Hi, our camera crews need a tracking vehicle of their own: a four-seat off-road buggy that carries three remotely worked, stabilised cameras at once, one ahead, one behind and one above the roof. Today they follow riders and rally cars with a borrowed car and a single camera, and lose half the angles. We'd build three a year and rent them out with crew, so they'll work in rain, mud and dust and get re-rigged overnight.

It has to film at up to 90 km/h with four people of 90 kg aboard, and keep 280 mm clear under the belly with all of them in. Keep it within 2.2 m over the tyres, under the 4.0 m road limit with the cameras parked, and under 1,400 kg without crew so that our trailer can take it. The front and rear positions each take an 18 kg camera load, the top one 13.5 kg. Front and rear must swallow 400 mm of up-and-down movement, and the crew must be able to reset their lens height over a metre by hand. All three pan without end, at 200° a second. The camera gear runs on 24 V, apart from the vehicle's 12 V, with one stop button in the cab.

Cameras fix with two 3/8-16 screws 50 mm apart. Our rental stock fits 48.3 mm pipe, so stay with that. We already buy an 82 kW engine and driveline set and 810 mm tyres, so design around those. Aim for €150,000 in parts and labour, without cameras. We're a film rigging shop: four people build these, and at three a year there's no money for costly moulds or dies.

---

**What bumps and wind ask for**

Rough ground sets the loads. I take 3 g for landings. The front and rear cameras, which hang out beyond the wheels, must be isolated from the chassis in height and tilt first; only then can motors hold the picture steady. Wind at 90 km/h pushes on everything that stands off an axis. Three vehicles a year and no costly moulds point to sawn tube, laser-cut plate and milled blocks.

**One boom or three stations**

A single slewing boom on the roof would have to reach 2.85 m to the front camera's place. With 18 kg of camera and about as much head, that is 35 × 9.81 × 2.85 = 980 N m, or 100 kg of counterweight at 1 m. It would also serve only one end at a time. I choose three fixed stations: a sprung arm on two posts at each end, and a tower on the roof.

The posts are 48.3 × 4 mm aluminium pipe, 304 mm apart. At the rear, about 46 kg of head and camera load sits 1.1 m from the posts, with some 30 kg of arm at half that distance. That gives 658 N m, or 1.97 kN m at 3 g. Half of it on a post's 5,700 mm³ section modulus is 173 MPa, against about 240 MPa for 6061-T6. Bridges and braces hold the tops, so the posts are not cantilevers.

**Arms that float on a spring**

A motor on the front arm would have to hold over 200 N m all day. A spring does it without power. Two parallel links, 180 mm apart, keep the tip level. One compression spring runs diagonally from the lower link's root to the upper link's tip. At the front it gives 13.2 N/mm × 104 mm = 1.37 kN on a 158 mm lever, or 217 N m. That floats 47 kg at the tip of a 470 mm link, swing parts included. A ring nut with 23 mm of thread in hand adjusts it to the camera.

At ±30° the front tip travels 2 × 470 × sin 30° = 470 mm, and the 750 mm rear links give 750 mm. Rubber sleeves end the travel, and an oil damper calms it. I estimate about 1 Hz at the front, still to be tested. At each arm's tip, two damped swings of ±25° let the head hang plumb, and rubber bushes take out the buzz.

The links, cheeks and blocks are milled 6061, with double-row bearings on 12 mm steel pins, and a 20 mm shaft for the front side swing. The carriages clamp to the posts and are reset by hand.

**One motor module for every axis**

Gearing would make the motors smaller, but the play in its teeth would show in the picture. I use direct drive: 4.3 N m rated, 12 N m peak, 200° a second. It works only if the camera is balanced, because 4.3 N m holds 18 kg just 24 mm off its axis. So the platforms and cradles have slots.

The same turned housing, shaft, shield and cover serve ten motors on nine axes, which is where the cost aim helps most. Two crossed roller bearings sit 42.5 mm apart. About 28 kg hanging 0.54 m out gives 148 N m, or 3.5 kN on each against 9.8 kN static. At 3 g it would be 10.5 kN, so the arm has to soften the landings.

The roof head stands upright in a yoke. Empty, it asks for about 8 N m in tilt. One motor can't hold that, so there is one at each end of the axis, 8.6 N m together.

Moulded carbon would make lighter pan arms, but it needs costly moulds. The front arm is bent from 42 × 3 mm aluminium tube, and the rear one is welded from 50 × 120 mm box section.

**A frame that carries posts as well as people**

The frame is S355: 50 mm box section below, and a cage of 45 × 3 mm tube. The rear posts stand on the tail bulkhead, the front ones on the mild steel bumper legs and two stays. Under the cab run two 80 × 50 × 3 mm skid rails. Four people at mid-wheelbase give 3,600 N × 2.97 m / 4 × 3 = 8.0 kN m, which is 255 MPa in the pair. Tube is sawn, coped or bent, plate is laser cut, and all of it is welded in a jig and powder coated.

In front, one milled wishbone serves as upper and lower arm, turned over, on both sides. At the rear, trailing arms and two radius rods per wheel do the same job with few machined pieces. Coil-overs with 167 and 200 mm of stroke are bought.

The steering rack's housing stops it 50 mm to either side. At 60 mm the inner front wheel would turn about 29° at full droop, and its tyre, seen from above, would come within 5 mm of the floor's edge. At 50 mm it turns about 24°. The kingpin then stands 748 − 98 = 650 mm from the middle and the tyre reaches 381 × sin 24° = 155 mm in from it, to 495 mm. The floor ends at 464 mm there, so 31 mm stay free.

**A skin without expensive tools**

Doors, roof and side panels are flat or folded 5052 sheet. Large laser-cut panels have their edges broken by hand before coating. The creased nose can't be folded, so its five main panels are vacuum formed from ASA over one shared tool, then each trimmed to its own outline. The lamp housings, nose panel and quarter mouldings need small tools of their own.

**Power and cables**

A 24 V, 60 Ah battery feeds a contactor that the stop button opens. At rated torque the heads draw 5 + 5 + 7 = 17 A, against a 40 A fuse. One trunk goes to each head. A spare turn behind each arm's base plate is let out as the carriage goes down. Pan motors have slip rings; the other motors pass their lead through a hollow shaft.

**Building and servicing it**

The welded frame takes driveline, cab, steering and front suspension first, then body panels, rear suspension and wheels. The roof rack, tower, posts and arms follow. Each arm is put together on the bench with its spring held in a compressor. The propeller shaft's centre bearing goes in through a hatch in the tunnel, before the shaft's rear length and the gearbox, so replacing it means taking those out again. A hanging head comes off at four sleeved bolts, once its plug and safety bond are undone. The spring would then throw the arm up, so two 8 mm steel pins from the arm's kit first lock the lower link to the root cheeks. At the front they hold 217 N m on 31 mm, which is 3.5 kN or 70 MPa on each; at the rear they sit 100 mm out and carry less. They also go in before a camera alone comes off, as its 18 kg leave 18 × 9.81 = 177 N of lift at the tip. They come out only once head and camera hang there again, and then must be out before the buggy drives.

**Check against the brief**

- Four people: to be tested. The skid rails carry the people as worked above, but the vehicle's own weight comes on top, shared with the sills. Both must be worked out together before anyone rides.
- 90 km/h: met by gearing. 2,470 rpm / 3.8 on 810 mm tyres is 99 km/h, with 316 × 3.8 / 0.405 = 2.97 kN at the tyres. Whether that beats wind and soft ground with the whole rig up must still be worked out.
- Filming at 90 km/h: missed in at least one pose. With the rear camera turned sideways, I estimate that wind on its recorder case reaches the roll motor's rating at about 60 km/h. Above that it lives on peak torque. The recorder must come off the head, and the camera record on its own card, as the front one must.
- Belly clearance: met, 328 mm under the skid rails with four aboard, against 280 mm. The lower wishbones' outer ends hang lower, beside the wheels.
- Width: met, 1,950 mm of 2,200 mm. Height: met, about 3.7 m parked with four aboard; even with the springs fully extended it stays under 3.9 m, against 4.0 m.
- Mass: met. I budget 1,050 kg, but a count of the pieces comes nearer 1,200 kg, so the budget is overrun though not the limit of 1,400 kg. The pieces still to be drawn must fit in the 200 kg left.
- Camera loads of 18, 18 and 13.5 kg: missed at the rear, else to be tested. Once balanced they are within the motors' torque, but a 3 g blow with the rear arm on its stops would overload the roll motor's bearings. The shared module needs larger ones, sized for 10.5 kN with shock margin, so that all ten motors stay alike. A long camera on the roof head needs the roll motor slid back.
- 400 mm of bounce: met, 470 mm front and 750 mm rear.
- A metre of lens height: met standing, with 1.19 m front and 1.33 m rear. On rough ground it is missed at the rear: a metre down, the case hangs 0.36 m above the road and the arm can drop 0.40 m. With the recorder's 0.33 m cage gone, 0.29 m stays free while the chassis rides level. A full 0.13 m of bump at the rear wheels lowers the camera by 0.13 × 4.23 / 2.97 = 0.19 m and leaves 0.10 m, so how far the lens may tilt down there must still be checked. A loaded carriage also needs more than one person. It could fall, so each pair of posts needs a hand winch with a load brake. The carriages need rollers too: at the rear, 658 N m on clamps 0.225 m apart presses each with 2.9 kN, and at a friction of 0.2 the two hold 1.2 kN against 0.75 kN of weight. It would stick, then drop onto a slack rope.
- Endless pan at 200° a second: met by the motors' rating. Slip rings carry the current, and at that speed the winding makes 4.3 / 3 × 3.49 = 5 V against the 24 V supply.
- 24 V, stop button, 48.3 mm pipe and camera screws: met, with a separate 24 V battery, one button on the console, 48.3 mm posts and rails, and slots for two 3/8-16 screws 50 mm apart under each camera.
- Rain, mud and dust: motors are sealed; to be tested.
- Re-rigging overnight: not shown. It needs a timed trial once winches and rollers are in.
- Three cameras worked at once: not shown. I have drawn one console with one monitor, so controls and pictures for all three must still be laid out.
- €150,000: not costed. Parts prices and build hours must be added up before release. The shared motor module, aluminium pan arms, common wishbone and shared nose tool serve it.

Other weak spots: there is no anti-roll bar, the roof camera has no spring or rubber under it, and the empty roof head uses nearly all its rated tilt torque. So tall a buggy needs anti-roll bars, and a wider track if a tilt test demands it. The roof head's base needs rubber mounts if rough ground shakes its picture, and without a camera the head must rest on its tilt stop, switched off.

The model that follows lacks these changes; all hold up its release:

1. Work out frame and tipping.
2. Draw the larger motor bearings, the winches, the carriages' rollers and the anti-roll bars.
3. Rebalance the rear camera and check wind at 90 km/h.
4. Lay out controls and pictures for all three cameras, and add up the cost.

design.py (build123d, millimetres) builds the pieces and their assembly, and ends with product, the parts list, where each made piece names the folder of its shop programs. Its other words: bodies: what moves as one, the first standing still; joins: how the copies of a body hold; joints: a tree, each at 0 in the pose drawn; stops: copies that meet at the end of a range; loops: pins that close a linkage; couples: gears, screws, belts and cables; rolls: how it runs on the floor; springs: their two ends; cables: drawn only; order: each copy with the way it comes from, and how far; show: about six seconds of the product at work; along: threaded on before the wire is fixed; bends: pressed aside as the other moves; carries: the load of its use; yearly: how many are made in a year; spec: the ratings, loads, sizes and flows of such a product; drives: what moves each axis; tools: tool points with their payload. Part 1 of 7:

FILE: design.py
"""Camera tracking buggy: a four-seat side-by-side with a pipe rig, two isolation arms and three stabilised heads."""
import collections
import functools
import math

from build123d import *


# x is the vehicle's left, y runs rearward from the front axle, z is up.
LEFT, RIGHT, BACK, AHEAD, UP, DOWN = (1, 0, 0), (-1, 0, 0), (0, 1, 0), (0, -1, 0), (0, 0, 1), (0, 0, -1)
SIDES = (-1, 1)
ON_BASE, UNDER_TOP = (Align.CENTER, Align.CENTER, Align.MIN), (Align.CENTER, Align.CENTER, Align.MAX)
CENTRE = [(0, 0)]

# ---- Standard parts; a screw that has no lock nut goes in with medium threadlocker, which also seals its hole
LEAD_IN, PRESS = 0.5, 0.02  # chamfer on every seat; interference of pressed rings
PITCH = {3: 0.5, 4: 0.7, 5: 0.8, 6: 1, 8: 1.25, 10: 1.5, 12: 1.75, 16: 2, 20: 2.5}
TAP_DRILL = {3: 2.5, 4: 3.3, 5: 4.2, 6: 5, 8: 6.8, 10: 8.5, 12: 10.2, 16: 14, 20: 17.5}
CLEAR = {3: 3.4, 4: 4.5, 5: 5.5, 6: 6.6, 8: 9, 10: 11, 12: 13}
CAP_HEAD = {3: (5.5, 2.5), 4: (7, 3), 5: (8.5, 4), 6: (10, 5), 8: (13, 6), 10: (16, 8), 12: (18, 10)}  # ISO 4762: head, key
LOCK_NUT = {5: (8, 4.7, 6.2), 6: (10, 5.2, 7), 8: (13, 6.8, 9.2), 10: (16, 8.4, 11.4), 12: (18, 10.8, 14.4), 16: (24, 14.8, 19.6)}  # ISO 7040: flats, hexagon, height
BEARING_3201, BEARING_6004 = (12, 32, 15.9), (20, 42, 12)
PIPE_D, PIPE_WALL = 48.3, 4  # EN 39 scaffold size; the posts are drawn tube, EN 754-7, 48.1 to 48.5
CLAMP_BORE, CLAMP_SLIT, SOCKET_BORE = 48.6, 3, 48.9

# ---- Direct-drive module, on all nine head axes
MOTOR_D, MOTOR_WAIST, MOTOR_DOME, MOTOR_LENGTH = 130, 123, 113, 84
RATED_TORQUE, PEAK_TORQUE = 4.3, 12  # N m
STATOR_D, STATOR_BORE, STACK, STACK_Z, WINDING = 115, 87, 25, 19.5, 6.5
ROTOR_BORE, AIR_GAP, ROTOR_Z, ROTOR_LENGTH, SLOTS, POLES = 72, 0.6, 17.5, 29, 24, 28
MOTOR_BEARING, FRONT_BEARING_Z, REAR_BEARING_Z = (50, 66, 8), 5.5, 48
SHAFT_SEAL, SEAL_WIDTH, HOUSING_FLOOR, STOP_R, STOP_GROOVE, STOP_DEPTH, STOP_DOWEL, STOP_SWING = 58, 4, 12.5, 42, 10, 6, (8, 12), 200
SHIELD_Z, COVER_Z, COVER_FLANGE, CEILING_Z, SHAFT_END = 54, 58, 4, 76.5, 58
SPIGOT_D, RECESS_D, SEAL_Z, SEAL_CORD = 106, 90, 60.5, 1.5
BOARD_D, BOARD_HOLE, BOARD_Z, BOARD_T = 104, 26, 63, 1.6
PILOT_D, PILOT_DEPTH, HUB_WALL, CABLE_BORE = 50, 2, 12, 22
OUTPUT_CIRCLE, BACK_CIRCLE, COVER_CIRCLE, BOARD_CIRCLE = 38, 64, 122.5, 96
SOCKET_Z, SOCKET_THREAD, LEAD_HOLE, SHIM_T, SLIP_PEG, READ_HEAD_AT = 69.5, 12, 7, 0.5, [(7, 0)], (0, -23)
BUS_IN, BUS_OUT, MOTOR_LEADS, AERIAL_LEAD = (24, 0), (-30, 0), (0, 41), (0, 22)  # the boards' terminals
LEAD_PITCH, LEAD_DRILL = 5.4, 1.75  # soldered leads
LID_Z, LID_FLOOR, LID_SOCKET = 49, 4, (-24, 0)

# ---- Hanging heads; the origin is on the pan axis at the height of the roll axis, and the lens looks along -y
TUBE_D, TUBE_WALL, TUBE_SPAN, TUBE_BEND = 42, 2, 62, 130
SADDLE_WIDTH, SADDLE_RISE, EAR_REACH, EAR_T, PINCH_AT, SLIT = 60, 28, 44, 20, 37, 2
FRONT_PAN_Z, FRONT_ROLL_Y, FRONT_TILT_Y, FRONT_PAN = 430, 252, -85, 12
PAN_TUBE_NOSE, PAN_TUBE_KNEE, PAN_TUBE_TAIL, FRONT_POD_Y, REAR_POD_Y = -210, 180, -110, 110, -150
PAN_NOSE, PAN_NOSE_EAR, PAN_NOSE_TOP = (204, 46), (12, -42, 60), 33  # width and length; the ears' thickness, foot and top
BEAM_T, BEAM_REACH = 30, 172
PLATFORM_T, PLATFORM_REACH, PLATFORM_WIDTH, PLATFORM_SCREWS, CAMERA_X = 15, 160, 160, 69, 100
LENS_HEIGHT, ROD_HALF, ROD_DROP, CAMERA_SCREW, CAMERA_SCREW_SPAN = 105, 52, -82, 9.525, 25  # 3/8-16 UNC
FRONT_CAMERA_X, FRONT_PLATFORM_Z, REAR_CAMERA_X, REAR_PLATFORM_Z, CAMERA_SPACER = -56, -74, -29, -20, 25  # these settings balance the roll and tilt axes
STAGE, STAGE_BACK, STAGE_WALL, STAGE_RIB, STAGE_EDGE = (120, 132, 70), 24, 4, 32, 8  # the block under the front camera
TILT_UP, ROLL_SWING, KEEPER_Z = 46, STOP_SWING / 2, -60  # the matte box stays clear of the pan arm
LENS_MOTORS = [(-1, -122), (1, -160), (-1, -196)]  # iris, zoom and focus: side, y
SENSOR_AT, SENSOR_SPAN = 46, 14
REAR_PAN_Z, REAR_ROLL_Y, REAR_TILT_Y, REAR_PAN = 530, 390, -120, 8
REAR_SHELF_Z, CASE_CAGE, CASE_CAGE_X, CASE_PLATE_T, CASE_RIM, CASE_POST, CASE_HEIGHT = -84, (400, 320, 330), -56, 4, 26, 18, 312
PAN_BOX, PAD_T, PAD_D, PAN_BOX_NOSE, PAN_BOX_KNEE, PAN_BOX_TAIL = (50, 120, 5, 6), 7, 106, -215, 165, -70

# ---- Roof head; the origin is where its axes meet
ROOF_PAN_Z, ROOF_PAN, ROOF_TILT, ROOF_TILT_BACK = -305, 8, 13, 35
YOKE_HALF, YOKE_ARM, YOKE_BASE, YOKE_TOP, YOKE_SHOULDER, YOKE_T, YOKE_WALL, YOKE_EDGE = 186, 54, 60, -72, -122, 58, 4, 8
YOKE_COVER_T, YOKE_CABLE = 2, (YOKE_HALF - YOKE_ARM / 2, YOKE_SHOULDER - 45)
RING_D, RING_T, RING_Z, RING_TAIL, RING_PINCH = 143, 30, 5, (44, 113), 81  # the split rings that hold the tilt and roll motors by their waists
EAR_SCREWS = [(x, y) for x in (-11, 11) for y in (-85, -103)]
FRAME_HALF, HUB_T, HUB_D, SLIDE_T, SLIDE_WIDTH, SLIDE_SCREWS = 128, 8, 100, 15, 56, 12
ROLL_FACE, ROLL_SLIDE = 165, 70  # from the tilt axis; the roll motor slides back for a longer camera
BOW_T, BOW_BEND, BOW_FLAT, BOW_ENDS, BOW_FOOT, BOW_SCREWS = 6, 9, 48, (-108, -32), -32, [(-80, -22), (-99, -22), (-99, -7)]
HOOK_REACH, HOOK_T, HOOK_WIDTH = 106, 16, 60
ROOF_PLATFORM_DROP, ROOF_PLATFORM_LENGTH, ROOF_PLATFORM_SCREWS, ROOF_CAMERA_Y = 85, 76, 26, -60
ROOF_BASE_H, ROOF_BASE_TOP, ROOF_BASE_D, ROOF_BASE_CIRCLE = 169, 52, 200, 224
RADIO_AERIAL, RADIO_TOP, RADIO_FLANGE, RADIO_TURN = [(0, 96)], 6, 4, 22
POD_TURN, POD_OUT, POD_HEIGHT, STAND_T, STAND_FOOT, STAND_SCREWS = -135, 140, 118, 4, 50, (30, 28)  # the control pod beside the base
RISER_HEIGHT, RISER_FLANGE, RISER_CIRCLE = 130, 150, 124

# ---- Isolation arm, drawn from its right side: x forward from the posts, y up from the front arm's lower root pivot, z across
POST_SPAN, CLAMP_FACE, CLAMP_T, CLAMP_HEIGHTS, CLAMP_SCREWS, CLAMP_PINCH, CLAMP_EARS = 152, 38, 40, (-45, 180), 26, -46, 26
BASE_HALF, BASE_FOOT, BASE_TOP, BASE_T, BASE_GRID, CHEEK_SCREWS = 213, -65, 200, 10, 25, (-15, 50, 130, 180)
Linkage = collections.namedtuple("Linkage", "root length rise depth damper_at wire tube plunger lock_at")  # the damper sits so far along the lower and the upper link, the locking pins along the lower
FRONT_ARM, REAR_ARM = Linkage((90, 0), 470, 3, 64, (240, 170), 8, 255, 235, 31), Linkage((200, 80), 750, 2, 40, (360, 290), 9, 500, 320, 100)
LINK_GAP, LIFT, OVERHANG, LOCK_HOLE = 180, 30, 160, 8.2  # the hole takes an 8 mm pin while the head or its camera is off
LINK_WIDTH, SWING_DEPTH, RAIL, CHEEK_T, CHEEK_IN = 100, 40, 12, 12, 52
BUMPER_D, TIE_D, BUMPER_LENGTH = 30, 18, 13  # the rubber end stops
SPRING_AT, SPRING_Z, SPRING_D, ANCHOR, ANCHOR_PIN, ANCHOR_BUSH = 50, -9, 56, (16, 20), (8, 24), 10  # the spring strut lies between the links
GUIDE_TUBE, PLUNGER, FOOT_TOP, SPIGOT_LENGTH, CAP_SEAT = (35, 2.3), (30, 1.5), 48, 20, 12  # its greased telescope; places are from a spring bar's axis
SPRING_RING, RING_SEAT = (52, 8), 20  # DIN 981 KM7; it sets the preload
GIMBAL_AT, GIMBAL_DROP, GIMBAL_STOP_R, LUG_DROP, LUG_SCREWS = (145, -65), 42, 40, 71, 45  # the rear arm's two swings; from its lower tip pivot, so far that the discs clear the raised beam
ROTARY_D, ROTARY_H, ROTARY_FLANGE, ROTARY_ARM, ROTARY_SCREWS = 60, 40, 4, 24, [(-37, 0), (37, 0)]  # their dampers
ROTARY_FOOT, ROTARY_GAP, GIMBAL_PIN, GIMBAL_PIN_SEAT = 18, 10, 50, 27  # each stands on two feet over its arm, which a stop pin drives
SWING_X, SWING_Y, SWING = 425, 80, 25  # the front arm's pendulum; from its lower tip pivot
NOSE_X, NOSE_LENGTH, NOSE_LOW, NOSE_HIGH = -275, 80, -32, 38  # from here on: from the pendulum's centre
DAMPER_GAP, DAMPER_HALF, DAMPER_ROD = 14, 13.85, 215
SIDE_TRUNNION, SIDE_ROD_END, SIDE_STOP_R = (80, 110), (72, -55), 52
FORE_TRUNNION, FORE_ROD_END, FORE_STOP_R, HORN_SCREWS = (90, 10), (172, -122), 40, [(-110, 0), (-86, 0)]
HANGER_DROP, HANGER_SCREWS, STOP_PIN = 138, (-40, 60), 12
SOFT_T, BUSH_D, BUSH_H, SOFT_PLATE, SOFT_BUSHES, DISC_D, DISC_WINDOWS, DISC_BUSHES = 8, 28, 12, (160, 200), (62, 82), 380, 130, (112, 112)

# ---- Pipe rig
COUPLER_REACH, COUPLER_WIDTH = 40, 46  # from a pipe's axis to the coupler's swivel face
FRONT_POST_Y, REAR_POST_Y, POST_FOOT, FRONT_POST, REAR_POST = -230, 3140, 1255, 1615, 1715
FRONT_ARM_Z, REAR_ARM_Z, COLLAR_Z = 2485, 2650, 1650
SOCKET_H, SOCKET_D, SOCKET_FLANGE, SOCKET_CIRCLE, SOCKET_SET = 62, 72, 112, 92, 38
BRIDGE_T, BRIDGE_BACK, BRIDGE_COUPLERS, TOP_PIPE = 12, 140, 90, 490
ROOF_Z, RAIL_X, RAIL_START, RAIL_LENGTH, RAIL_FEET, CROSS_PIPE = 1712, 460, 1020, 1110, (1060, 1480, 2010), 1000
BRACE_TOP_X, BRACE_FOOT_X, FRONT_BRACE_Y, REAR_BRACE_Y, FRONT_BRACE, REAR_BRACE = 205, 390, 1180, 2080, 1720, 1540
TIED_AT, SPARE_TURN = 29, 200  # from a pipe's axis to the cable on it; across a trunk's spare turn
TIE_START, TIE_LENGTH, FRONT_TIE_AT, REAR_TIE_AT = -380, 860, 0.58, 0.54
TOWER_Y, TOWER_SPAN, TOWER_FOOT, TOWER_LEG, TOWER_PLATE, TOWER_PLATE_T = 1635, 450, 1785, 1042, 620, 10
OUTLETS = {"feed": 40, "front": 85, "front receiver": 130, "roof": 180, "rear receiver": 230, "rear": 275}  # along the junction box
TOWER_TIE, TOWER_DIAGONAL, TOWER_WAIST, COPE_PLAY = (30, 2), (20, 2), 2345, 0.1

# ---- Chassis and cage
WHEELBASE, HALF_TRACK, TYRE_D, TYRE_WIDTH, RIM_D, RIM_WIDTH = 2970, 850, 810, 250, 356, 180
WHEEL_CIRCLE, BEAD_CIRCLE, BEAD_BOLTS = 156, 364, 24  # 14 inch rims, 4 x 156
FRAME, STAY_BOX, FRAME_Z, SIDE, CAB_START, CAB_END, SEAT_Y, SEAT_X, KEEL_X = (50, 50, 3, 4), (30, 30, 2, 3), 435, 575, 640, 2340, (1180, 1950), 270, 110
SEAT_BOLT_X, SEAT_BOLT_Y, TOE_Y, TOE_HALF, PEDAL_BEAM_Z = 150, 145, 300, 445, 865  # 925 mm from backrest to pedals
# Bucket seats, as sections (place, half width, reach of the bolsters): the cushion along y, and the backs from the hip upward
CUSHION = [(-260, 190, 42), (-215, 222, 80), (-100, 234, 112), (80, 232, 108), (205, 214, 76)]
SEAT_BACK = [(0, 206, 70), (180, 230, 130), (380, 216, 96), (520, 228, 88), (610, 176, 62), (680, 132, 58), (780, 124, 58), (830, 96, 42)]
REAR_SEAT_BACK = [(0, 206, 70), (180, 230, 124), (380, 218, 92), (490, 214, 76), (555, 150, 44)]
TANK_AT, TANK_BOLTS, FILLER_AT, FILLER_D, TANK_HEIGHT, OUTRIGGER = (-375, 2590), (80, 110), (-20, -90), 64, 320, 345  # the fuel cell stands behind the rear firewall
STRAP_WIDTH, STRAP_FOOT_Y = 40, 1700  # the flat bars that take the rear shocks' loads down to the sills
CRUSH_TUBE, ROOF_CRUSH_TUBE = (16, 2.5), (20, 3.5)  # welded into the hollow sections at each bolt and dressed flush
SKID_RAIL, SKID_X, SKID_START = (80, 50, 3, 4), 75, 380  # they carry the frame's bending past the cab
TUNNEL_HALF, TUNNEL_TOP, TUNNEL_WEBS, HATCH = 79, 599, (720, 1240, 1740), (50, 1385, 1465)  # the shaft's guard
HOSE_WAY, LINE_WAY, TOP_WAY, PEDAL_WAY, WAY_D = (52, 570), (58, 484), (0, 578), (270, 925), 32  # the grommets that hold each line off the shaft
CAGE_D, CAGE_WALL, CAGE_BEND, CAGE_TOP_X, B_PILLAR_Y = 45, 3, 135, 505, 1480
CAGE_STAY, CAGE_DIAGONAL, STAY_FOOT, STAY_TOP_X, DIAGONAL_TOP, DIAGONAL_FOOT_Z = (32, 2), (25, 2), 0.41, 25, 0.34, 1130  # shares of the rear pillar, and of the stay
A_FOOT_Y, A_KNEE_Z, A_NOSE, A_TOP_Y, C_TOP_Y, C_FOOT_Y, C_KNEE_Z = 680, 800, (345, 1235), 900, 2190, 2290, 1180
BULKHEAD_Y, BULKHEAD_T, SKIN_T, SKIN_BEND, WAIST_Z, BRIDGE_Z, DECK_Z, LEDGE_T, CARRIER_T = 115, 6, 1.5, 2, 1100, 1035, 1110, 3, 8
BUMPER_TUBE, BUMPER_RAIL, BUMPER_BEND, BUMPER_X, BUMPER_Y, BUMPER_BAR_Z, BUMPER_WING, PLATE_Z = (38, 2.5), (32, 2), 80, 235, -325, 860, 40, 965
HOOP_REACH, HOOP_Z, HOOP_SWEEP, HOOP_KNEE, HOOP_FOOT = 240, 880, 28, (400, -165, 700), (260, -185, 520)
SHOULDER_AT, SHOULDER_Z, SHOULDER_REACH, SHOULDER_BEND = 62, 1125, 112, 50  # the small loops beside the number plate, which stand on the hoops

# ---- Suspension and driveline
KINGPIN_X, PIVOT_X, DROOP, WISHBONE_GAP, ARM_T, ARM_NECK, ARM_END = 735, 220, 145, 240, 28, 39, 38
ARM_DEPTH, ARM_STEP, GUARD_T, GUARD_HALF, GUARD_TOP, GUARD_END = 44, 290, 3, 58, 58, 460
KINGPIN_OUT, KINGPIN_LEAN, CASTER_SET = 13, 20, 12  # the ball joints' offsets: 9.5 degrees of inclination, 5.7 of caster, 40 trail and 35 scrub
STEER_X, STEER_Y, RACK_TRAVEL = -18, 150, 50  # the steering arms point inward, so that the inner wheel turns further
PIVOT_SLEEVE, PIVOT_BUSH, BUSH_FLANGE = (18, 2.8), (20, 30), (26, 1)  # diameter with wall, length and thickness
JOINT_BALL, JOINT_CUP, JOINT_FLANGE, JOINT_NECK, JOINT_STUD, JOINT_THREAD, CIRCLIP = 32, 52, (58, 3), 42, 20, 30, (49, 2)  # the groove is DIN 471
BALL_SEAT = JOINT_CUP - 0.08  # press fit
BALL_D, BALL_CUP, BALL_NECK, STUD_D, STUD_THREAD = 26, 40, 38, 16, 24  # the eyes of rods and shocks, and the tie rods' studs
EYE_HALF, EYE_BOLT, FORK_T, MOUNT_T = 18, 12.2, 8, 12  # every eye sits between two cheeks
CLEVIS_HALF, CLEVIS_BASE, CLEVIS_RISE, CLEVIS_SCREWS = 32, 14, 36, 18
LUG_HALF, KNUCKLE_BACK, LUG_Z, HUB_SEAT, HUB_WEB, HUB_FACE, HUB_BOLTS = 22, 34, (46, 78), 60, 22, 135, (38, 34)
ROD_Y, ROD_Z, ROD_EAR, TAIL_Y = 76, 92, 14, 3096
SHOCK_LENGTH, SHOCK_D, PISTON_AT, SHOCK_AT, SHOCK_Y, SHOCK_TOP_X = 485, 48, 165, 370, 6, 275
COIL_D, FRONT_WIRE, REAR_WIRE, COIL_START, COIL_LENGTH = 90, 14, 13, 55, 375  # the vehicle stands as drawn with four aboard
FRONT_STROKE, REAR_STROKE, BUMP_RUBBER, BUMP_SQUEEZE, TRAIL_SUNK = (-76, 91), (-100, 100), (52, 60), 26, 9
TRAIL_PIVOT_Y, TRAIL_SHOCK, REAR_SHOCK_TOP_X, PROP_Z, FINAL_DRIVE, CUP_X = 2120, (-210, 30), 580, 520, 3.8, 165
PROP_TUBE, PROP_JOINT, PROP_STUB, PROP_WAY, DRIVE_NOSE_Y, GEARBOX_Y = 50, 62, 36, 70, 105, 2420
PEDAL_X, PEDAL_PIVOT, PEDAL_SWING, SELECTOR_AT, STARTER_Y = {"brake": -55, "throttle": 45}, (19, 33), 15, (0, 820), 2200
STEERING_WHEEL_AT, COLUMN_JOINT, PINION_X, PINION_LENGTH, FULL_LOCK = (SEAT_X, 870, 1130), (SEAT_X, 590, 975), 95, 105, 300
COLUMN_HALF, COLUMN_BOLTS, JOINT_HEAD = 52, (65, 150), 32

# ---- Bodywork, as (y, z) seen from the side
PANEL_T, SHELL_T, DOOR_GAP, DOOR_TOP, HINGE_Z, SCREEN_T, PANEL_SCREW, PILOT_HOLE = 3, 2, 22, 1188, 930, 5, 5, 3.8
FRONT_ARCH, FRONT_ARCH_X, FRONT_ARCH_BEND = [(-110, 965), (70, 1001), (290, 990), (450, 905), (588, 590), (632, 305)], 930, 150  # its point droops no lower than the tyre rises
REAR_ARCH, REAR_ARCH_X, REAR_ARCH_BEND = [(2288, 385), (2520, 1040), (3380, 1100), (3420, 290)], 930, 40
ARM_NOTCH = (660, 730, 150)  # in the rear arch, for the trailing arm: between these x, and so deep
SLIDER_TUBE, STRUT_TUBE, SLIDER_X, SLIDER_STRUT_Y = (32, 2, 100), (28, 2), 735, 2240  # tubes as diameter, wall and bend radius
MUD_FLAP, FLAP_T, FLAP_SCREWS = [(400, 455), (400, 300), (435, 222), (675, 228), (735, 300), (700, 325), (560, 350), (530, 455)], 6, [(425, 435), (500, 435)]  # (x, z)
FRONT_DOOR = [(690, DOOR_TOP), (690, 1030), (790, 560), (1215, 560), (B_PILLAR_Y - DOOR_GAP, 615), (B_PILLAR_Y - DOOR_GAP, DOOR_TOP)]
REAR_DOOR = [(B_PILLAR_Y + DOOR_GAP, DOOR_TOP), (B_PILLAR_Y + DOOR_GAP, 620), (1975, 760), (2260, 1000), (2275, DOOR_TOP)]
LATCH_Z, STRIKER_D, STRIKER_REACH, LATCH_GAP, LATCH_SWING = {-1: 735, 1: 1080}, 32, 110, 6, 40  # at the front and the rear door
DOOR_RAIL, DOOR_RAIL_Z, DOOR_PITCH, RIB_WIDTH, RIB_T = 675, 1150, 205, 30, 5
RIB_SCREWS = {-1: [(1415, 990), (1325, 740)], 1: [(1575, 990), (1545, 815), (1665, 725), (1905, 795), (2090, 935)]}
BONNET_WALL, CREASE, SEAM_GAP, BONNET_END = 3, 6, 2, 326  # the formed panels: wall, and inside radius of their creases
NOSE_CORNER, NOSE_SHOULDER, FASCIA_FOOT, GRILLE_FOOT = (185, -255), (572, 34), 900, 600  # the steel fascia in plan
LEDGE_PLAN = [(SIDE - 1, -20), (200, -299)]
WING_SEAM = [(720, 110), (590, 100), (536, 30), (290, -160), (388, 60), (388, BONNET_END)]  # over the brow to the tip, and back along the bonnet
BROW_PLAN = [(340, -410), (740, -410), (740, 130), (560, 130), (340, -95)]  # the brow is what lies in here, ahead of the wing
WING_PLAN = [(SIDE + PANEL_T, 612), (650, 612), (672, 340), (672, 130), (636, 26)]
# The formed panels are faceted bodies, each given by its corners (x, y, height over the flange); those of the bonnet are mirrored.
BONNET_TIERS = [[(500, 298, 0), (500, 60, 0), (370, -100, 0), (190, -266, 0), (490, 234, 56), (480, 90, 46), (284, -120, 24), (164, -228, 16)],
                [(276, 256, 20), (280, -10, 8), (160, -214, 8), (204, 190, 78), (192, 20, 70), (110, -156, 44)],
                [(130, 196, 50), (140, -30, 44), (86, 150, 96), (64, 40, 92)]]
WING_FACETS = [(262, -206, 0), (606, 46, 0), (640, 140, 0), (640, 335, 0), (620, 580, 0), (500, 596, 0), (340, 330, 0), (240, -130, 0),
               (604, 142, 44), (597, 325, 56), (548, 54, 48), (562, 150, 74), (566, 320, 94), (586, 545, 46), (556, 520, 80), (540, 440, 92), (476, 320, 90), (420, 66, 66), (322, -116, 32)]
# Lamp housing: x along the fascia from its corner, y up from the ledge
LAMP_FLANGE, LAMP_FACE, LAMP_FLOOR, LAMP_BEVEL = [(2, 40), (2, -166), (230, -196), (478, -128), (478, 40)], 31, 18, 35
LAMP_SHAPE = [(70, -106), (224, -130), (350, -32), (84, -62)]
LAMP_CHEEK = [(13, 30, 0), (13, -142, 0), (234, -174, 0), (452, -108, 0), (470, 30, 0), (42, 8, 23), (38, -124, 23), (232, -152, 23), (414, -76, 23), (440, 8, 23)]
LAMP_BROW = [(30, 20, 6), (36, -62, 6), (440, -16, 6), (440, 26, 6), (80, -27, 42), (380, 6, 42), (74, 2, 32)]
# Nose panel, between the lamps: y up from the ledge
NOSE_FLANGE = [(140, -192), (178, -156), (178, 40)]
NOSE_FACETS = [[(166, 30, 0), (164, -132, 0), (128, -162, 0), (142, 6, 26), (138, -108, 20), (110, -140, 16)], [(120, 24, 4), (24, -150, 4), (70, 2, 36), (10, -104, 36)]]
# Quarter moulding: the height and outline of each rib, stepped one on the other and fanning out toward the door
QUARTER_FLANGE, RIB_RUN, RIB_RISE = [(2346, 990), (2470, 990), (2506, 1046), (3330, 1102), (3330, 1122), (3076, 1186), (2346, 1216)], 14, 12
QUARTER_RIBS = [(2, [(2392, 1024), (2446, 1024), (2450, 1030), (2392, 1032)]), (2, [(2390, 1068), (3200, 1125), (3060, 1151), (2390, 1180)]),
                (11, [(2406, 1090), (3040, 1131), (3000, 1137), (2406, 1163)]), (20, [(2422, 1112), (2800, 1130), (2422, 1146)])]
ROOF_HALF, ROOF_START, ROOF_END, ROOF_SIDE, ROOF_BEND = 528, 930, 2170, 145, 5
ROOF_SCREWS = [(y, ROOF_Z + 22) for y in (1085, 1455, 1825)]


# ---- Features that many pieces share ----
def face(origin, normal=UP, x=None):
    """A working plane; its x is the product's x, or y where the normal lies along x."""
    return Plane(origin, x_dir=x or (BACK if abs(tuple(normal)[0]) > 0.99 else LEFT), z_dir=normal)


def level(z, way=1):
    return face((0, 0, z), (0, 0, way))


def polar(r, angle, about=(0, 0)):
    return about[0] + r * math.cos(math.radians(angle)), about[1] + r * math.sin(math.radians(angle))


def bolt_circle(d, count, start=45):
    return [polar(d / 2, start + k * 360 / count) for k in range(count)]


def corners(x, y):
    return [(sx * x, sy * y) for sx in SIDES for sy in SIDES]


def both_sides(half):
    """A whole outline from its +x half."""
    return [*half, *[(-p[0], *p[1:]) for p in reversed(half) if p[0]]]


def outline(points, r=0):
    """A closed outline through corners (x, y) or (x, y, radius)."""
    with BuildSketch() as sketch:
        Polygon(*[p[:2] for p in points], align=None)
        for x, y, radius in [(*p, r)[:3] for p in points]:
            if radius:
                fillet(sketch.vertices().sort_by_distance((x, y, 0))[0], radius)
    return sketch.sketch


def eased(profile):
    """A turned profile of (diameter, z), anticlockwise, as (radius, z) with a lead-in on its square outside corners."""
    ring, out = [Vector(d / 2, z) for d, z in profile], []
    for before, p, after in zip(ring[-1:] + ring, ring, ring[1:] + ring[:1]):
        a, b = p - before, after - p
        if p.X and a.cross(b).Z > 0 and abs(a.dot(b)) < 1e-6 and min(a.length, b.length) > 1.2:
            out += [p - a.normalized() * LEAD_IN, p + b.normalized() * LEAD_IN]
        else:
            out.append(p)
    return [(p.X, p.Y) for p in out]


def turned(profile, about=Plane.XY, mode=Mode.ADD):
    """Revolves a profile of (diameter, z) about the normal of a plane."""
    with BuildSketch(Plane(about.origin, x_dir=about.x_dir, z_dir=-about.y_dir)) as half:
        Polygon(*eased(profile), align=None)
    revolve(half.sketch, Axis(about.origin, about.z_dir), mode=mode)


def sleeve(outer, inner, z0, z1):
    return [(inner, z0), (outer, z0), (outer, z1), (inner, z1)]


def holes(plane, points, d, depth, lead_in=False):
    with Locations(*[plane.location * Pos(*p) for p in points]):
        Cylinder(d / 2, depth, align=UNDER_TOP, mode=Mode.SUBTRACT)
        if lead_in:
            Cone(d / 2, d / 2 + LEAD_IN, LEAD_IN, align=UNDER_TOP, mode=Mode.SUBTRACT)


def tapped(plane, points, d, depth):
    """Blind threads, with the tap drill two pitches deeper."""
    holes(plane, points, TAP_DRILL[d], depth + 2 * PITCH[d])
    holes(plane, points, d, depth)


def bosses(plane, points, d, height):
    with Locations(*[plane.location * Pos(*p) for p in points]):
        Cylinder(d / 2, height, align=ON_BASE)


def block(xs, ys, zs, r=0, mode=Mode.ADD):
    """A box between limits, with rounded edges."""
    box = Solid.make_box(*[abs(b - a) for a, b in (xs, ys, zs)], Plane((min(xs), min(ys), min(zs))))
    add(box.fillet(r, box.edges()) if r else box, mode=mode)


def rod(a, b, d, mode=Mode.ADD):
    a, b = Vector(a), Vector(b)
    add(Solid.make_cylinder(d / 2, (b - a).length, Plane(a, z_dir=b - a)), mode=mode)


def turned_piece(profile):
    with BuildPart() as piece:
        turned(profile)
    return piece.part


def round_tube(d, wall, length):
    with BuildPart() as tube:
        with BuildSketch():
            Circle(d / 2)
            Circle(d / 2 - wall, mode=Mode.SUBTRACT)
        extrude(amount=length)
    return tube.part


def mitre_ends(length, start, end):
    """Saws a tube along z through z = 0 and z = length; a mitre moves the cut up on the +x side."""
    for z, angle, keep in ((0, start, Keep.TOP), (length, end, Keep.BOTTOM)):
        split(bisect_by=Plane(Pos(0, 0, z) * Rot(0, -angle, 0)), keep=keep)


def box_tube(section, length, start=0, end=0, drilled=()):
    """Box section (w, h, wall, corner radius) along z; drilled: (plane, points, d, depth)."""
    w, h, wall, r = section
    with BuildPart() as tube:
        with BuildSketch(level(-w)):
            RectangleRounded(w, h, r)
            RectangleRounded(w - 2 * wall, h - 2 * wall, r - wall, mode=Mode.SUBTRACT)
        extrude(amount=length + 2 * w)
        mitre_ends(length, start, end)
        for hole in drilled:
            holes(*hole)
    return tube.part


def folded(line, t, radius, z0, z1):
    """A sheet whose middle runs through the points of line, folded along z."""
    line = [Vector(*p) for p in line]
    ways = [(b - a).normalized() for a, b in zip(line, line[1:])]
    skins = {s: [] for s in SIDES}
    for p, u, v in zip(line, ways[:1] + ways, ways + ways[-1:]):
        out, turn = Vector(UP).cross(u + v) * (t / 2 / (1 + u.dot(v))), u.cross(v).Z
        for s in SIDES:
            skins[s].append((p.X + s * out.X, p.Y + s * out.Y, 0 if u is v else radius + t * (s * turn < 0)))
    extrude(level(z0) * outline(skins[-1] + skins[1][::-1]), z1 - z0, dir=UP)


def bent_tube(points, d, wall, radius, drilled=()):
    with BuildPart() as tube:
        with BuildLine() as path:
            FilletPolyline(*points, radius=radius)
        for edge in path.edges():
            with BuildSketch(Plane(edge @ 0, z_dir=edge % 0)):
                Circle(d / 2)
                Circle(d / 2 - wall, mode=Mode.SUBTRACT)
            sweep(path=edge)
        for hole in drilled:
            holes(*hole)
    return tube.part


# ---- Standard parts ----
def hexagon(plane, flats, amount, mode=Mode.ADD):
    with BuildSketch(plane) as sketch:
        RegularPolygon(flats / 2, 6, major_radius=False)
    extrude(sketch.sketch, amount, mode=mode)


def make_cap_screw(d, length):
    head, key = CAP_HEAD[d]
    with BuildPart() as screw:
        bosses(level(0), CENTRE, head, d)
        bosses(level(0, -1), CENTRE, d, length)
        hexagon(level(d), key, -0.55 * d, Mode.SUBTRACT)
    return screw.part


def make_set_screw(d, length):
    with BuildPart() as screw:
        bosses(level(0, -1), CENTRE, d, length)
        hexagon(level(0), d / 2, -0.45 * d, Mode.SUBTRACT)
    return screw.part


def make_button_screw(d, length):
    with BuildPart() as screw:
        turned([(0, -length), (d, -length), (d, 0), (1.9 * d, 0), (1.9 * d, 0.08 * d), (1.6 * d, 0.32 * d), (0.76 * d, 0.55 * d), (0, 0.55 * d)])
        hexagon(level(0.55 * d), 0.6 * d, -0.4 * d, Mode.SUBTRACT)
    return screw.part


def make_tapping_screw(d, length):
    with BuildPart() as screw:
        turned([(0, -length), (1, -length), (d, 0.8 * d - length), (d, 0), (1.9 * d, 0), (1.85 * d, 0.5 * d), (1.25 * d, 0.8 * d), (0, 0.8 * d)])
    return screw.part


def make_lock_nut(d):
    flats, steel, height = LOCK_NUT[d]
    with BuildPart() as nut:
        hexagon(level(0), flats, steel)
        bosses(level(0), CENTRE, 0.9 * flats, height)
        holes(level(height), CENTRE, d, height)
    return nut.part


def make_dowel(d, length):
    return turned_piece(sleeve(d, 0, 0, length))


def make_inner_ring(bore, outer, width):
    return turned_piece(sleeve(bore + 0.32 * (outer - bore), bore, 0, width))


def make_outer_ring(bore, outer, width):
    return turned_piece(sleeve(outer, bore + 0.32 * (outer - bore) + 0.1, 0, width))  # with its balls and seals


def made(material, finish, *names):
    return {name: {"folder": name.lower().replace(" ", "_"), "material": material, "finish": finish} for name in names}


def bought(what, material, finish, grams, *threads, **more):
    return {"bought": what, "material": material, "finish": finish, "grams": grams, **({"threads": sum(threads, [])} if threads else {}), **more}


def thread(plane, points, d, depth, male=False, pitch=None):
    """Threads that run from a plane against its normal."""
    return [{"male": male, "d": d, "pitch": pitch or PITCH[d], "from": list(plane.from_local_coords((x, y, 0))),
             "to": list(plane.from_local_coords((x, y, -depth)))} for x, y in points]


ALLOY, SHEET_ALLOY, STEEL, PIN_STEEL = "aluminium 6061-T6", "aluminium 5052-H32", "structural steel S355", "alloy steel 42CrMo4"
ANODISED, BRIGHT, BLACK = "black anodised", "aluminium", "black paint"


# ---- Direct-drive module ----
OUTPUT_HOLES, BACK_HOLES = bolt_circle(OUTPUT_CIRCLE, 4), bolt_circle(BACK_CIRCLE, 4)
COVER_HOLES, BOARD_HOLES = bolt_circle(COVER_CIRCLE, 4), bolt_circle(BOARD_CIRCLE, 3, 30)
JOURNAL, BEARING_SEAT = MOTOR_BEARING[0] + PRESS / 2, MOTOR_BEARING[1] - PRESS
DOWEL_HOLE = [(OUTPUT_CIRCLE / 2, 0)]
SOCKET_FACE = face((MOTOR_DOME / 2, 0, SOCKET_Z), LEFT)
BUFFER_ANGLE = STOP_SWING / 2 + 2 * math.degrees(math.asin((STOP_GROOVE + STOP_DOWEL[0]) / 4 / STOP_R))
BUFFERS = [polar(STOP_R, s * BUFFER_ANGLE) for s in SIDES]
SEAL_GROOVE = (SPIGOT_D - 2.4, SEAL_Z - 1, SEAL_Z + 1)
HOUSING = [(SHAFT_SEAL, 1), (MOTOR_WAIST - 6, 1), (MOTOR_WAIST, 4), (MOTOR_WAIST, 36), (MOTOR_D, 40), (MOTOR_D, SHIELD_Z),
           (STATOR_D + 0.05, SHIELD_Z), (STATOR_D + 0.05, STACK_Z), (111.6, STACK_Z), (111.6, HOUSING_FLOOR),
           (BEARING_SEAT, HOUSING_FLOOR), (BEARING_SEAT, FRONT_BEARING_Z), (SHAFT_SEAL, FRONT_BEARING_Z)]
SHAFT = [(CABLE_BORE, -PILOT_DEPTH), (PILOT_D - 0.05, -PILOT_DEPTH), (PILOT_D - 0.05, FRONT_BEARING_Z - 0.5), (JOURNAL, FRONT_BEARING_Z), (JOURNAL, FRONT_BEARING_Z + 8),
         (55, FRONT_BEARING_Z + 8), (55, 14.5), (76, 14.5), (76, ROTOR_Z), (ROTOR_BORE - 0.04, ROTOR_Z), (ROTOR_BORE - 0.04, ROTOR_Z + ROTOR_LENGTH),
         (55, ROTOR_Z + ROTOR_LENGTH), (55, REAR_BEARING_Z), (JOURNAL, REAR_BEARING_Z), (JOURNAL, SHAFT_END), (40, SHAFT_END), (40, 15), (CABLE_BORE, 15)]
SHIELD = [(BEARING_SEAT, REAR_BEARING_Z), (73, REAR_BEARING_Z), (73, SHIELD_Z - 2), (STATOR_D, SHIELD_Z - 2), (STATOR_D, SHIELD_Z), (MOTOR_D, SHIELD_Z),
          (MOTOR_D, COVER_Z), (SPIGOT_D - 0.1, COVER_Z), (SPIGOT_D - 0.1, BOARD_Z), (RECESS_D, BOARD_Z), (RECESS_D, 59), (61, 59),
          (61, REAR_BEARING_Z + 8 + SHIM_T), (BEARING_SEAT, REAR_BEARING_Z + 8 + SHIM_T)]
COVER = [(SPIGOT_D, COVER_Z), (MOTOR_D, COVER_Z), (MOTOR_D, COVER_Z + COVER_FLANGE), (MOTOR_DOME, COVER_Z + COVER_FLANGE),
         (MOTOR_DOME, MOTOR_LENGTH - 6), (82, MOTOR_LENGTH), (PILOT_D - 0.1, MOTOR_LENGTH), (PILOT_D - 0.1, MOTOR_LENGTH + 1.5),
         (0, MOTOR_LENGTH + 1.5), (0, CEILING_Z), (SPIGOT_D, CEILING_Z)]
LID = [(0, LID_Z), (MOTOR_D, LID_Z), (MOTOR_D, COVER_Z), (SPIGOT_D - 0.1, COVER_Z), (SPIGOT_D - 0.1, BOARD_Z), (RECESS_D, BOARD_Z),
       (RECESS_D, LID_Z + LID_FLOOR), (0, LID_Z + LID_FLOOR)]


def output_seat(plane, wall=HUB_WALL, stop=None):
    """Where a link sits on a motor's shaft: pilot, cable way, four screws, a dowel, and a stop pin at the given angle."""
    if stop:
        holes(plane, [polar(STOP_R, stop)], STOP_DOWEL[0] - 0.2, STOP_DOWEL[1] - STOP_DEPTH + 1)
        holes(plane, [polar(STOP_R, stop)], STOP_DOWEL[0], STOP_DOWEL[1] - STOP_DEPTH)
    holes(plane, CENTRE, PILOT_D, PILOT_DEPTH, lead_in=True)
    holes(plane, CENTRE, 18, wall)
    holes(plane, OUTPUT_HOLES, CLEAR[5], wall)
    holes(plane, DOWEL_HOLE, 4.1, wall)


def back_seat(plane, wall=HUB_WALL, lead_in=True):
    """Where a link carries a motor: pilot and four screws."""
    holes(plane, CENTRE, PILOT_D, PILOT_DEPTH, lead_in)
    holes(plane, BACK_HOLES, CLEAR[6], wall)


def make_motor_housing():
    with BuildPart() as housing:
        turned(HOUSING)
        tapped(level(SHIELD_Z), COVER_HOLES, 4, 9.5)
        with BuildSketch(level(1)):
            SlotArc(Edge.make_three_point_arc(BUFFERS[0], (STOP_R, 0), BUFFERS[1]), STOP_GROOVE)  # the link's stop pin runs in it
        extrude(amount=STOP_DEPTH, dir=UP, mode=Mode.SUBTRACT)
    return housing.part


def make_motor_shaft():
    with BuildPart() as shaft:
        turned(SHAFT)
        tapped(level(-PILOT_DEPTH, -1), OUTPUT_HOLES, 5, 11.5)
        holes(level(-PILOT_DEPTH, -1), DOWEL_HOLE, 4, 7)
    return shaft.part


def make_motor_shield():
    with BuildPart() as shield:
        turned(SHIELD)
        add(Pos(0, 0, SEAL_GROOVE[1]) * round_tube(SEAL_GROOVE[0] + 4, 2, 2), mode=Mode.SUBTRACT)
        holes(level(COVER_Z), COVER_HOLES, CLEAR[4], COVER_Z - SHIELD_Z)
        holes(level(BOARD_Z), BOARD_HOLES, 3, 12)
        holes(level(BOARD_Z), [MOTOR_LEADS], LEAD_HOLE, 12)
    return shield.part


def make_motor_cover():
    with BuildPart() as cover:
        turned(COVER)
        holes(level(COVER_Z, -1), COVER_HOLES, CLEAR[4], COVER_FLANGE)
        holes(level(MOTOR_LENGTH), BACK_HOLES, 6, MOTOR_LENGTH - CEILING_Z)
        holes(SOCKET_FACE, CENTRE, SOCKET_THREAD, 6)  # M12 x 1
        holes(level(CEILING_Z, -1), SLIP_PEG, 3.2, 4)
    return cover.part


def make_pod_lid():
    with BuildPart() as lid:
        turned(LID)
        add(Pos(0, 0, SEAL_GROOVE[1]) * round_tube(SEAL_GROOVE[0] + 4, 2, 2), mode=Mode.SUBTRACT)
        holes(level(COVER_Z), COVER_HOLES, 4, COVER_Z - LID_Z)
        tapped(level(BOARD_Z), BOARD_HOLES, 3, 8)
        holes(level(LID_Z + LID_FLOOR), CENTRE, 8, LID_FLOOR)  # M8 x 1
        holes(level(LID_Z + LID_FLOOR), [LID_SOCKET], SOCKET_THREAD, LID_FLOOR)  # M12 x 1
    return lid.part


def make_stator():
    with BuildPart() as stator:
        with BuildSketch(level(STACK_Z)):
            Circle(STATOR_D / 2)
            Circle(STATOR_BORE / 2, mode=Mode.SUBTRACT)
        extrude(amount=STACK)
    return stator.part


def make_windings():
    with BuildPart() as windings:
        with BuildSketch(level(STACK_Z, -1), level(STACK_Z + STACK)):
            with PolarLocations(49.6, SLOTS):
                Rectangle(9.6, 10.5)
        extrude(amount=WINDING)
    return windings.part


def make_rotor():
    with BuildPart() as rotor:
        with BuildSketch(level(ROTOR_Z)):
            Circle(STATOR_BORE / 2 - AIR_GAP)
            Circle(ROTOR_BORE / 2, mode=Mode.SUBTRACT)
            with PolarLocations(STATOR_BORE / 2, POLES):
                Rectangle(8, 0.8, mode=Mode.SUBTRACT)  # between the magnets
        extrude(amount=ROTOR_LENGTH)
    return rotor.part


def make_motor_bearing_inner_ring():
    return make_inner_ring(*MOTOR_BEARING)


def make_motor_bearing_outer_ring():
    return make_outer_ring(*MOTOR_BEARING)


def make_encoder_ring():
    return turned_piece([(34, SHAFT_END - 4), (39.95, SHAFT_END - 4), (39.95, SHAFT_END), (49, SHAFT_END), (49, SHAFT_END + 2), (34, SHAFT_END + 2)])


def make_read_head():
    with BuildPart() as head:
        with Locations((*READ_HEAD_AT, BOARD_Z)):
            Box(18, 10, 2.7, align=UNDER_TOP)
    return head.part


def make_cover_seal():
    with BuildPart() as seal:
        Torus((SEAL_GROOVE[0] + SEAL_CORD) / 2, SEAL_CORD / 2)
    return seal.part


def make_shaft_seal():
    lip = PILOT_D - 0.35
    return turned_piece([(52, 0), (SHAFT_SEAL + 0.05, 0), (SHAFT_SEAL + 0.05, SEAL_WIDTH), (56, SEAL_WIDTH), (56, 1.2), (53, 1.2), (52, 3.4), (lip, 3), (lip, 2.6)])


def make_lead_seal():
    return turned_piece(sleeve(CABLE_BORE + 2.6, 2.6, 0, 12))  # its free size: the bore squeezes it onto the lead


def make_stop_buffer():
    return turned_piece(sleeve(STOP_GROOVE, 0, 0, STOP_DEPTH))


def round_board(leads):
    with BuildPart() as board:
        bosses(level(0), CENTRE, BOARD_D, BOARD_T)
        holes(level(BOARD_T), CENTRE, BOARD_HOLE, BOARD_T)
        holes(level(BOARD_T), BOARD_HOLES, 3.2, BOARD_T)
        holes(level(BOARD_T), leads, LEAD_DRILL, BOARD_T)
    return board.part


def make_driver_board():
    return round_board([(MOTOR_LEADS[0] + (k - 1) * LEAD_PITCH, MOTOR_LEADS[1]) for k in range(3)])


def make_control_board():
    return round_board([(LID_SOCKET[0], LID_SOCKET[1] + (k - 1.5) * LEAD_PITCH) for k in range(4)])


def make_slip_ring_body():
    with BuildPart() as body:
        turned(sleeve(CABLE_BORE, 0, 24, CEILING_Z))
        bosses(level(CEILING_Z), SLIP_PEG, 3.1, 3)  # the cover's hole stops it turning, and lifts off it
    return body.part


def make_slip_ring_rotor():
    return turned_piece([(0, 6), (CABLE_BORE - 0.05, 6), (CABLE_BORE - 0.05, 15), (25, 15), (25, 18), (12, 18), (12, 24), (0, 24)])


def make_bus_socket():
    return turned_piece([(0, -8), (8, -8), (8, -4), (SOCKET_THREAD, -4), (SOCKET_THREAD, 0), (14, 0), (14, 1.5), (11, 1.5), (11, 12), (0, 12)])


def make_preload_shim():
    return round_tube(MOTOR_BEARING[1] - 0.2, 2.4, SHIM_T)


def make_shield_grommet():
    return round_tube(LEAD_HOLE - 0.05, 1, 8)


def make_stub_aerial():
    return turned_piece([(0, -6), (8, -6), (8, 0), (12, 0), (12, 6), (8, 20), (0, 20)])


# ---- Heads ----
SENSOR_HOLES = [(s * SENSOR_SPAN, SENSOR_AT) for s in SIDES]
CAMERA_HOLES = [(0, s * CAMERA_SCREW_SPAN) for s in SIDES]
RISER_HOLES, ROOF_BASE_HOLES = bolt_circle(RISER_CIRCLE, 4), bolt_circle(ROOF_BASE_CIRCLE, 4, 0)
# One stop pin in each link swings through its motor's whole groove.
TILT_SPAN, ROOF_TILT_SPAN = (-TILT_UP, STOP_SWING - TILT_UP), (ROOF_TILT_BACK - STOP_SWING, ROOF_TILT_BACK)

TILT_STOP, ROLL_STOP, ROOF_TILT_STOP = 270 - sum(TILT_SPAN) / 2, 180, -ROOF_TILT - sum(ROOF_TILT_SPAN) / 2
TILT_X = BEAM_REACH - SADDLE_RISE - MOTOR_LENGTH  # from the roll axis to the tilt motor's face
PAN_TUBE_Z, PAN_TUBE_Y = FRONT_PAN_Z - SADDLE_RISE, FRONT_ROLL_Y + MOTOR_LENGTH + SADDLE_RISE
PAN_TUBE = [(0, PAN_TUBE_NOSE, PAN_TUBE_Z), (0, PAN_TUBE_KNEE, PAN_TUBE_Z), (0, PAN_TUBE_Y, PAN_TUBE_Z - PAN_TUBE_Y + PAN_TUBE_KNEE), (0, PAN_TUBE_Y, PAN_TUBE_TAIL)]
PAN_BOX_Z, PAN_BOX_Y = REAR_PAN_Z - PAD_T - PAN_BOX[0] / 2, REAR_ROLL_Y + MOTOR_LENGTH + PAD_T + PAN_BOX[0] / 2
PAN_BOX_RUN = PAN_BOX_Y - PAN_BOX_KNEE
YOKE_COVER_HOLES = [(s * x, z) for s in SIDES for x, z in ((YOKE_HALF - 14, YOKE_SHOULDER - 6), (48, ROOF_PAN_Z + 6))]
YOKE_LUG = FRAME_HALF + RING_Z + RING_T
BOW_HALF = FRAME_HALF - HUB_T - BOW_T / 2
BOW = both_sides([(BOW_HALF, BOW_FOOT), (BOW_HALF, BOW_FLAT), (BOW_FLAT, BOW_HALF)])
HOOK_SIDE, HOOK_SCREWS = face((-HOOK_REACH, 0, -ROLL_FACE), RIGHT, UP), [(ROOF_CAMERA_Y + k * ROOF_PLATFORM_SCREWS, 12) for k in (-1, 0, 1)]
ROOF_SENSOR = face((0, 0, -HUB_WALL), DOWN, BACK)
POD_STAND = [(STAND_FOOT, STAND_T / 2), (-STAND_T / 2, STAND_T / 2), (-STAND_T / 2, POD_HEIGHT + 45)]
STAND_PLACE = Rot(0, 0, POD_TURN) * Pos(POD_OUT, 0)
STAND_HOLES = [tuple((STAND_PLACE * Pos(STAND_SCREWS[0], s * STAND_SCREWS[1])).position)[:2] for s in SIDES]
CASE_POSTS = corners((CASE_CAGE[0] - CASE_RIM) / 2 - 3, (CASE_CAGE[1] - CASE_RIM) / 2 - 3)
ROOF_BASE = [(ROOF_BASE_D - 8, 0), (ROOF_BASE_CIRCLE + 20, 0), (ROOF_BASE_CIRCLE + 20, 12), (ROOF_BASE_D, 12), (ROOF_BASE_D, ROOF_BASE_H - 46), (MOTOR_DOME, ROOF_BASE_H),
             (PILOT_D, ROOF_BASE_H), (PILOT_D, ROOF_BASE_H - ROOF_BASE_TOP), (ROOF_BASE_D - 8, ROOF_BASE_H - ROOF_BASE_TOP)]
RISER = [(84, 0), (RISER_FLANGE, 0), (RISER_FLANGE, 12), (98, 12), (92, 40), (92, RISER_HEIGHT), (PILOT_D, RISER_HEIGHT),
         (PILOT_D, RISER_HEIGHT - HUB_WALL), (84, RISER_HEIGHT - HUB_WALL)]


def pinch(plane, d=6, thick=EAR_T):
    """A screw across a slit: clear in the near ear, tapped in the far one."""
    holes(plane, CENTRE, d, thick)
    holes(plane, CENTRE, CLEAR[d], thick / 2)


def make_saddle():
    """Clamps a pair of tubes, and takes either end of a motor."""
    with BuildPart() as saddle:
        with BuildSketch(Plane.XZ):
            ear, top, low = TUBE_SPAN + EAR_REACH, EAR_T / 2 - SADDLE_RISE, -EAR_T / 2 - SADDLE_RISE
            add(outline(both_sides([(TUBE_SPAN + 18, 0, 16), (TUBE_SPAN + 27, top, 9), (ear, top, 2), (ear, low, 2), (TUBE_SPAN + 26, low, 9),
                                    (TUBE_SPAN + 15, -54, 18), (TUBE_SPAN - 25, -54, 24), (TUBE_SPAN - 25, -HUB_WALL, 9)])))
        extrude(amount=SADDLE_WIDTH / 2, both=True)
        for s in SIDES:
            holes(face((0, s * SADDLE_WIDTH / 2, -SADDLE_RISE), (0, s, 0)), [(-TUBE_SPAN, 0), (TUBE_SPAN, 0)], TUBE_D + 0.1, SADDLE_WIDTH, lead_in=True)
            with Locations((s * (TUBE_SPAN + EAR_REACH), 0, -SADDLE_RISE)):
                Box(2 * EAR_REACH, SADDLE_WIDTH, SLIT, mode=Mode.SUBTRACT)
            pinch(face((s * (TUBE_SPAN + PINCH_AT), 0, low), DOWN))
        output_seat(level(0))
        back_seat(level(0))
    return saddle.part


def make_pan_tube():
    return bent_tube(PAN_TUBE, TUBE_D, TUBE_WALL + 1, TUBE_BEND, [(face((TUBE_D / 2, PAN_TUBE_Y, KEEPER_Z), LEFT), CENTRE, CLEAR[6], TUBE_D)])


def make_pan_nose():
    """Ties the pan tubes' ends together; its slotted ears take safety bonds."""
    (width, length), (t, foot, top) = PAN_NOSE, PAN_NOSE_EAR
    with BuildPart() as nose:
        with BuildSketch(Plane.XZ):
            x = width / 2 - t
            add(outline(both_sides([(x, -SADDLE_RISE, 9), (x, foot, 3), (x + t, foot, 6), (x + t, top, 6), (x, top, 3), (x, PAN_NOSE_TOP, 9)])))
            RectangleRounded(2 * TUBE_SPAN - TUBE_D - 12, TUBE_D, 10, mode=Mode.SUBTRACT)
        extrude(amount=length / 2, both=True)
        for s in SIDES:
            holes(face((0, s * length / 2, 0), (0, s, 0)), both_sides([(TUBE_SPAN, 0)]), TUBE_D + 0.1, length, lead_in=True)
            with BuildSketch(Plane.YZ.offset(s * width / 2)):
                with Locations((0, top - 12)):
                    SlotOverall(length - 20, 11)
            extrude(amount=-s * t, mode=Mode.SUBTRACT)
        holes(level(PAN_NOSE_TOP), both_sides([(TUBE_SPAN, 0)]), 6, PAN_NOSE_TOP)
    return nose.part


def make_front_roll_tube():
    return round_tube(TUBE_D, TUBE_WALL, FRONT_ROLL_Y - FRONT_TILT_Y + 50)


def make_rear_roll_tube():
    return round_tube(TUBE_D, TUBE_WALL, REAR_ROLL_Y - REAR_TILT_Y + 50)


def make_roll_beam():
    with BuildPart() as beam:
        with BuildSketch():
            x, ear = -BEAM_REACH, TUBE_SPAN + EAR_REACH
            half = [(38, 38, 36), (-80, 38, 40), (x + 30, TUBE_SPAN + 19, 14), (x + EAR_T / 2, TUBE_SPAN + 26, 6), (x + EAR_T / 2, ear, 2),
                    (x - EAR_T / 2, ear, 2), (x - EAR_T / 2, TUBE_SPAN + 26, 6), (x - 27, TUBE_SPAN + 15, 16)]
            add(outline(half + [(px, -py, r) for px, py, r in reversed(half)]))
            add(outline([(x + 32, -46), (-88, -22), (-56, -22), (-56, 22), (-88, 22), (x + 32, 46)], 10), mode=Mode.SUBTRACT)
        extrude(amount=-BEAM_T)
        holes(level(-BEAM_T, -1), CENTRE, 54, BEAM_T - HUB_WALL)
        output_seat(level(0), stop=ROLL_STOP)
        for s in SIDES:
            holes(level(-BEAM_T, -1), [(x, s * TUBE_SPAN)], TUBE_D + 0.1, BEAM_T, lead_in=True)
            with Locations((x, s * ear, -BEAM_T / 2)):
                Box(SLIT, 2 * EAR_REACH, BEAM_T, mode=Mode.SUBTRACT)
            pinch(face((x - EAR_T / 2, s * (TUBE_SPAN + PINCH_AT), -BEAM_T / 2), RIGHT))
    return beam.part


def cradle_plate(platform, shelf=None):
    """The tilt motor's output plate, with slots that set the platform's height."""
    with BuildPart() as plate:
        with BuildSketch():
            add(outline(both_sides([(30, 64), (PLATFORM_WIDTH / 2, 26), (PLATFORM_WIDTH / 2, shelf - PLATFORM_T if shelf else platform - 34, 5)]), 12))
            with Locations(*both_sides([(PLATFORM_SCREWS, platform - PLATFORM_T / 2)])):
                SlotCenterToCenter(24, CLEAR[6], rotation=90, mode=Mode.SUBTRACT)
        extrude(amount=-HUB_WALL)
        if shelf:
            holes(level(0), both_sides([(PLATFORM_SCREWS, shelf - PLATFORM_T / 2)]), CLEAR[6], HUB_WALL)
        output_seat(level(0), stop=TILT_STOP)
        holes(level(0), SENSOR_HOLES, 3, HUB_WALL)
    return plate.part


def make_front_cradle():
    return cradle_plate(FRONT_PLATFORM_Z)


def make_rear_cradle():
    return cradle_plate(REAR_PLATFORM_Z, REAR_SHELF_Z)


def make_platform():
    """z = 0 is its top and x = 0 the edge that meets the cradle; the slots balance the roll axis."""
    with BuildPart() as platform:
        with BuildSketch():
            add(outline([(0, -PLATFORM_WIDTH / 2, 0), (40, -PLATFORM_WIDTH / 2), (PLATFORM_REACH, -45), (PLATFORM_REACH, 45), (40, PLATFORM_WIDTH / 2), (0, PLATFORM_WIDTH / 2, 0)], 12))
            with Locations(*[(CAMERA_X, y) for _, y in CAMERA_HOLES]):
                SlotCenterToCenter(60, 10, mode=Mode.SUBTRACT)
            with Locations((PLATFORM_REACH / 2, 0)):
                SlotCenterToCenter(100, 18, mode=Mode.SUBTRACT)
        extrude(amount=-PLATFORM_T)
        tapped(face((0, 0, -PLATFORM_T / 2), RIGHT), [(s * PLATFORM_SCREWS, 0) for s in SIDES], 6, 15)
    return platform.part


def make_camera_spacer():
    with BuildPart() as spacer:
        with BuildSketch():
            RectangleRounded(76, 100, 10)
        extrude(amount=CAMERA_SPACER)
        holes(level(CAMERA_SPACER), CAMERA_HOLES, 10, CAMERA_SPACER)
    return spacer.part


def make_stage_block():
    """Closes the underside of the front platform, and is the foot that the cradle is set down on. Pocketed from above."""
    width, length, height = STAGE
    with BuildPart() as stage:
        with BuildSketch():
            with Locations((0, STAGE_BACK)):
                RectangleRounded(width, length, 14)
        extrude(amount=-height)
        fillet(stage.faces().sort_by(Axis.Z)[0].edges(), STAGE_EDGE)
        pocket = (width - STAGE_RIB) / 2 - STAGE_WALL
        with BuildSketch():
            with Locations(*both_sides([((STAGE_RIB + pocket) / 2, STAGE_BACK)])):
                RectangleRounded(pocket, length - 2 * STAGE_WALL, 10)
        extrude(amount=STAGE_WALL + 1 - height, mode=Mode.SUBTRACT)
        holes(level(-height, -1), CAMERA_HOLES, 22, height - CAMERA_SPACER)
        holes(level(0), CAMERA_HOLES, 10, CAMERA_SPACER)
    return stage.part


def make_cage_plate():
    """Top or floor of the cage round the recorder: a rim and a cross."""
    width, length, _ = CASE_CAGE
    with BuildPart() as frame:
        with BuildSketch():
            RectangleRounded(width, length, 18)
            window = (width / 2 - 2.5 * CASE_RIM, length / 2 - 2 * CASE_RIM)
            with Locations(*corners((width - window[0]) / 2 - CASE_RIM, (length - window[1]) / 2 - CASE_RIM)):
                RectangleRounded(*window, 24, mode=Mode.SUBTRACT)
        extrude(amount=CASE_PLATE_T)
        holes(level(CASE_PLATE_T), CASE_POSTS, CLEAR[8], CASE_PLATE_T)
        holes(level(CASE_PLATE_T), CAMERA_HOLES, 10, CASE_PLATE_T)
    return frame.part


def make_cage_post():
    with BuildPart() as post:
        bosses(level(0), CENTRE, CASE_POST, CASE_CAGE[2])
        for end in (level(0, -1), level(CASE_CAGE[2])):
            tapped(end, CENTRE, 8, 20)
    return post.part


def make_arm_grommet():
    return round_tube(17.9, 2, PAD_T + PAN_BOX[0])


def make_yoke_grommet():
    return round_tube(17.9, 2, HUB_WALL - PILOT_DEPTH)


def make_motor_pad():
    with BuildPart() as pad:
        bosses(level(0, -1), CENTRE, PAD_D, PAD_T)
        output_seat(level(0), PAD_T)
        back_seat(level(0), PAD_T)
    return pad.part
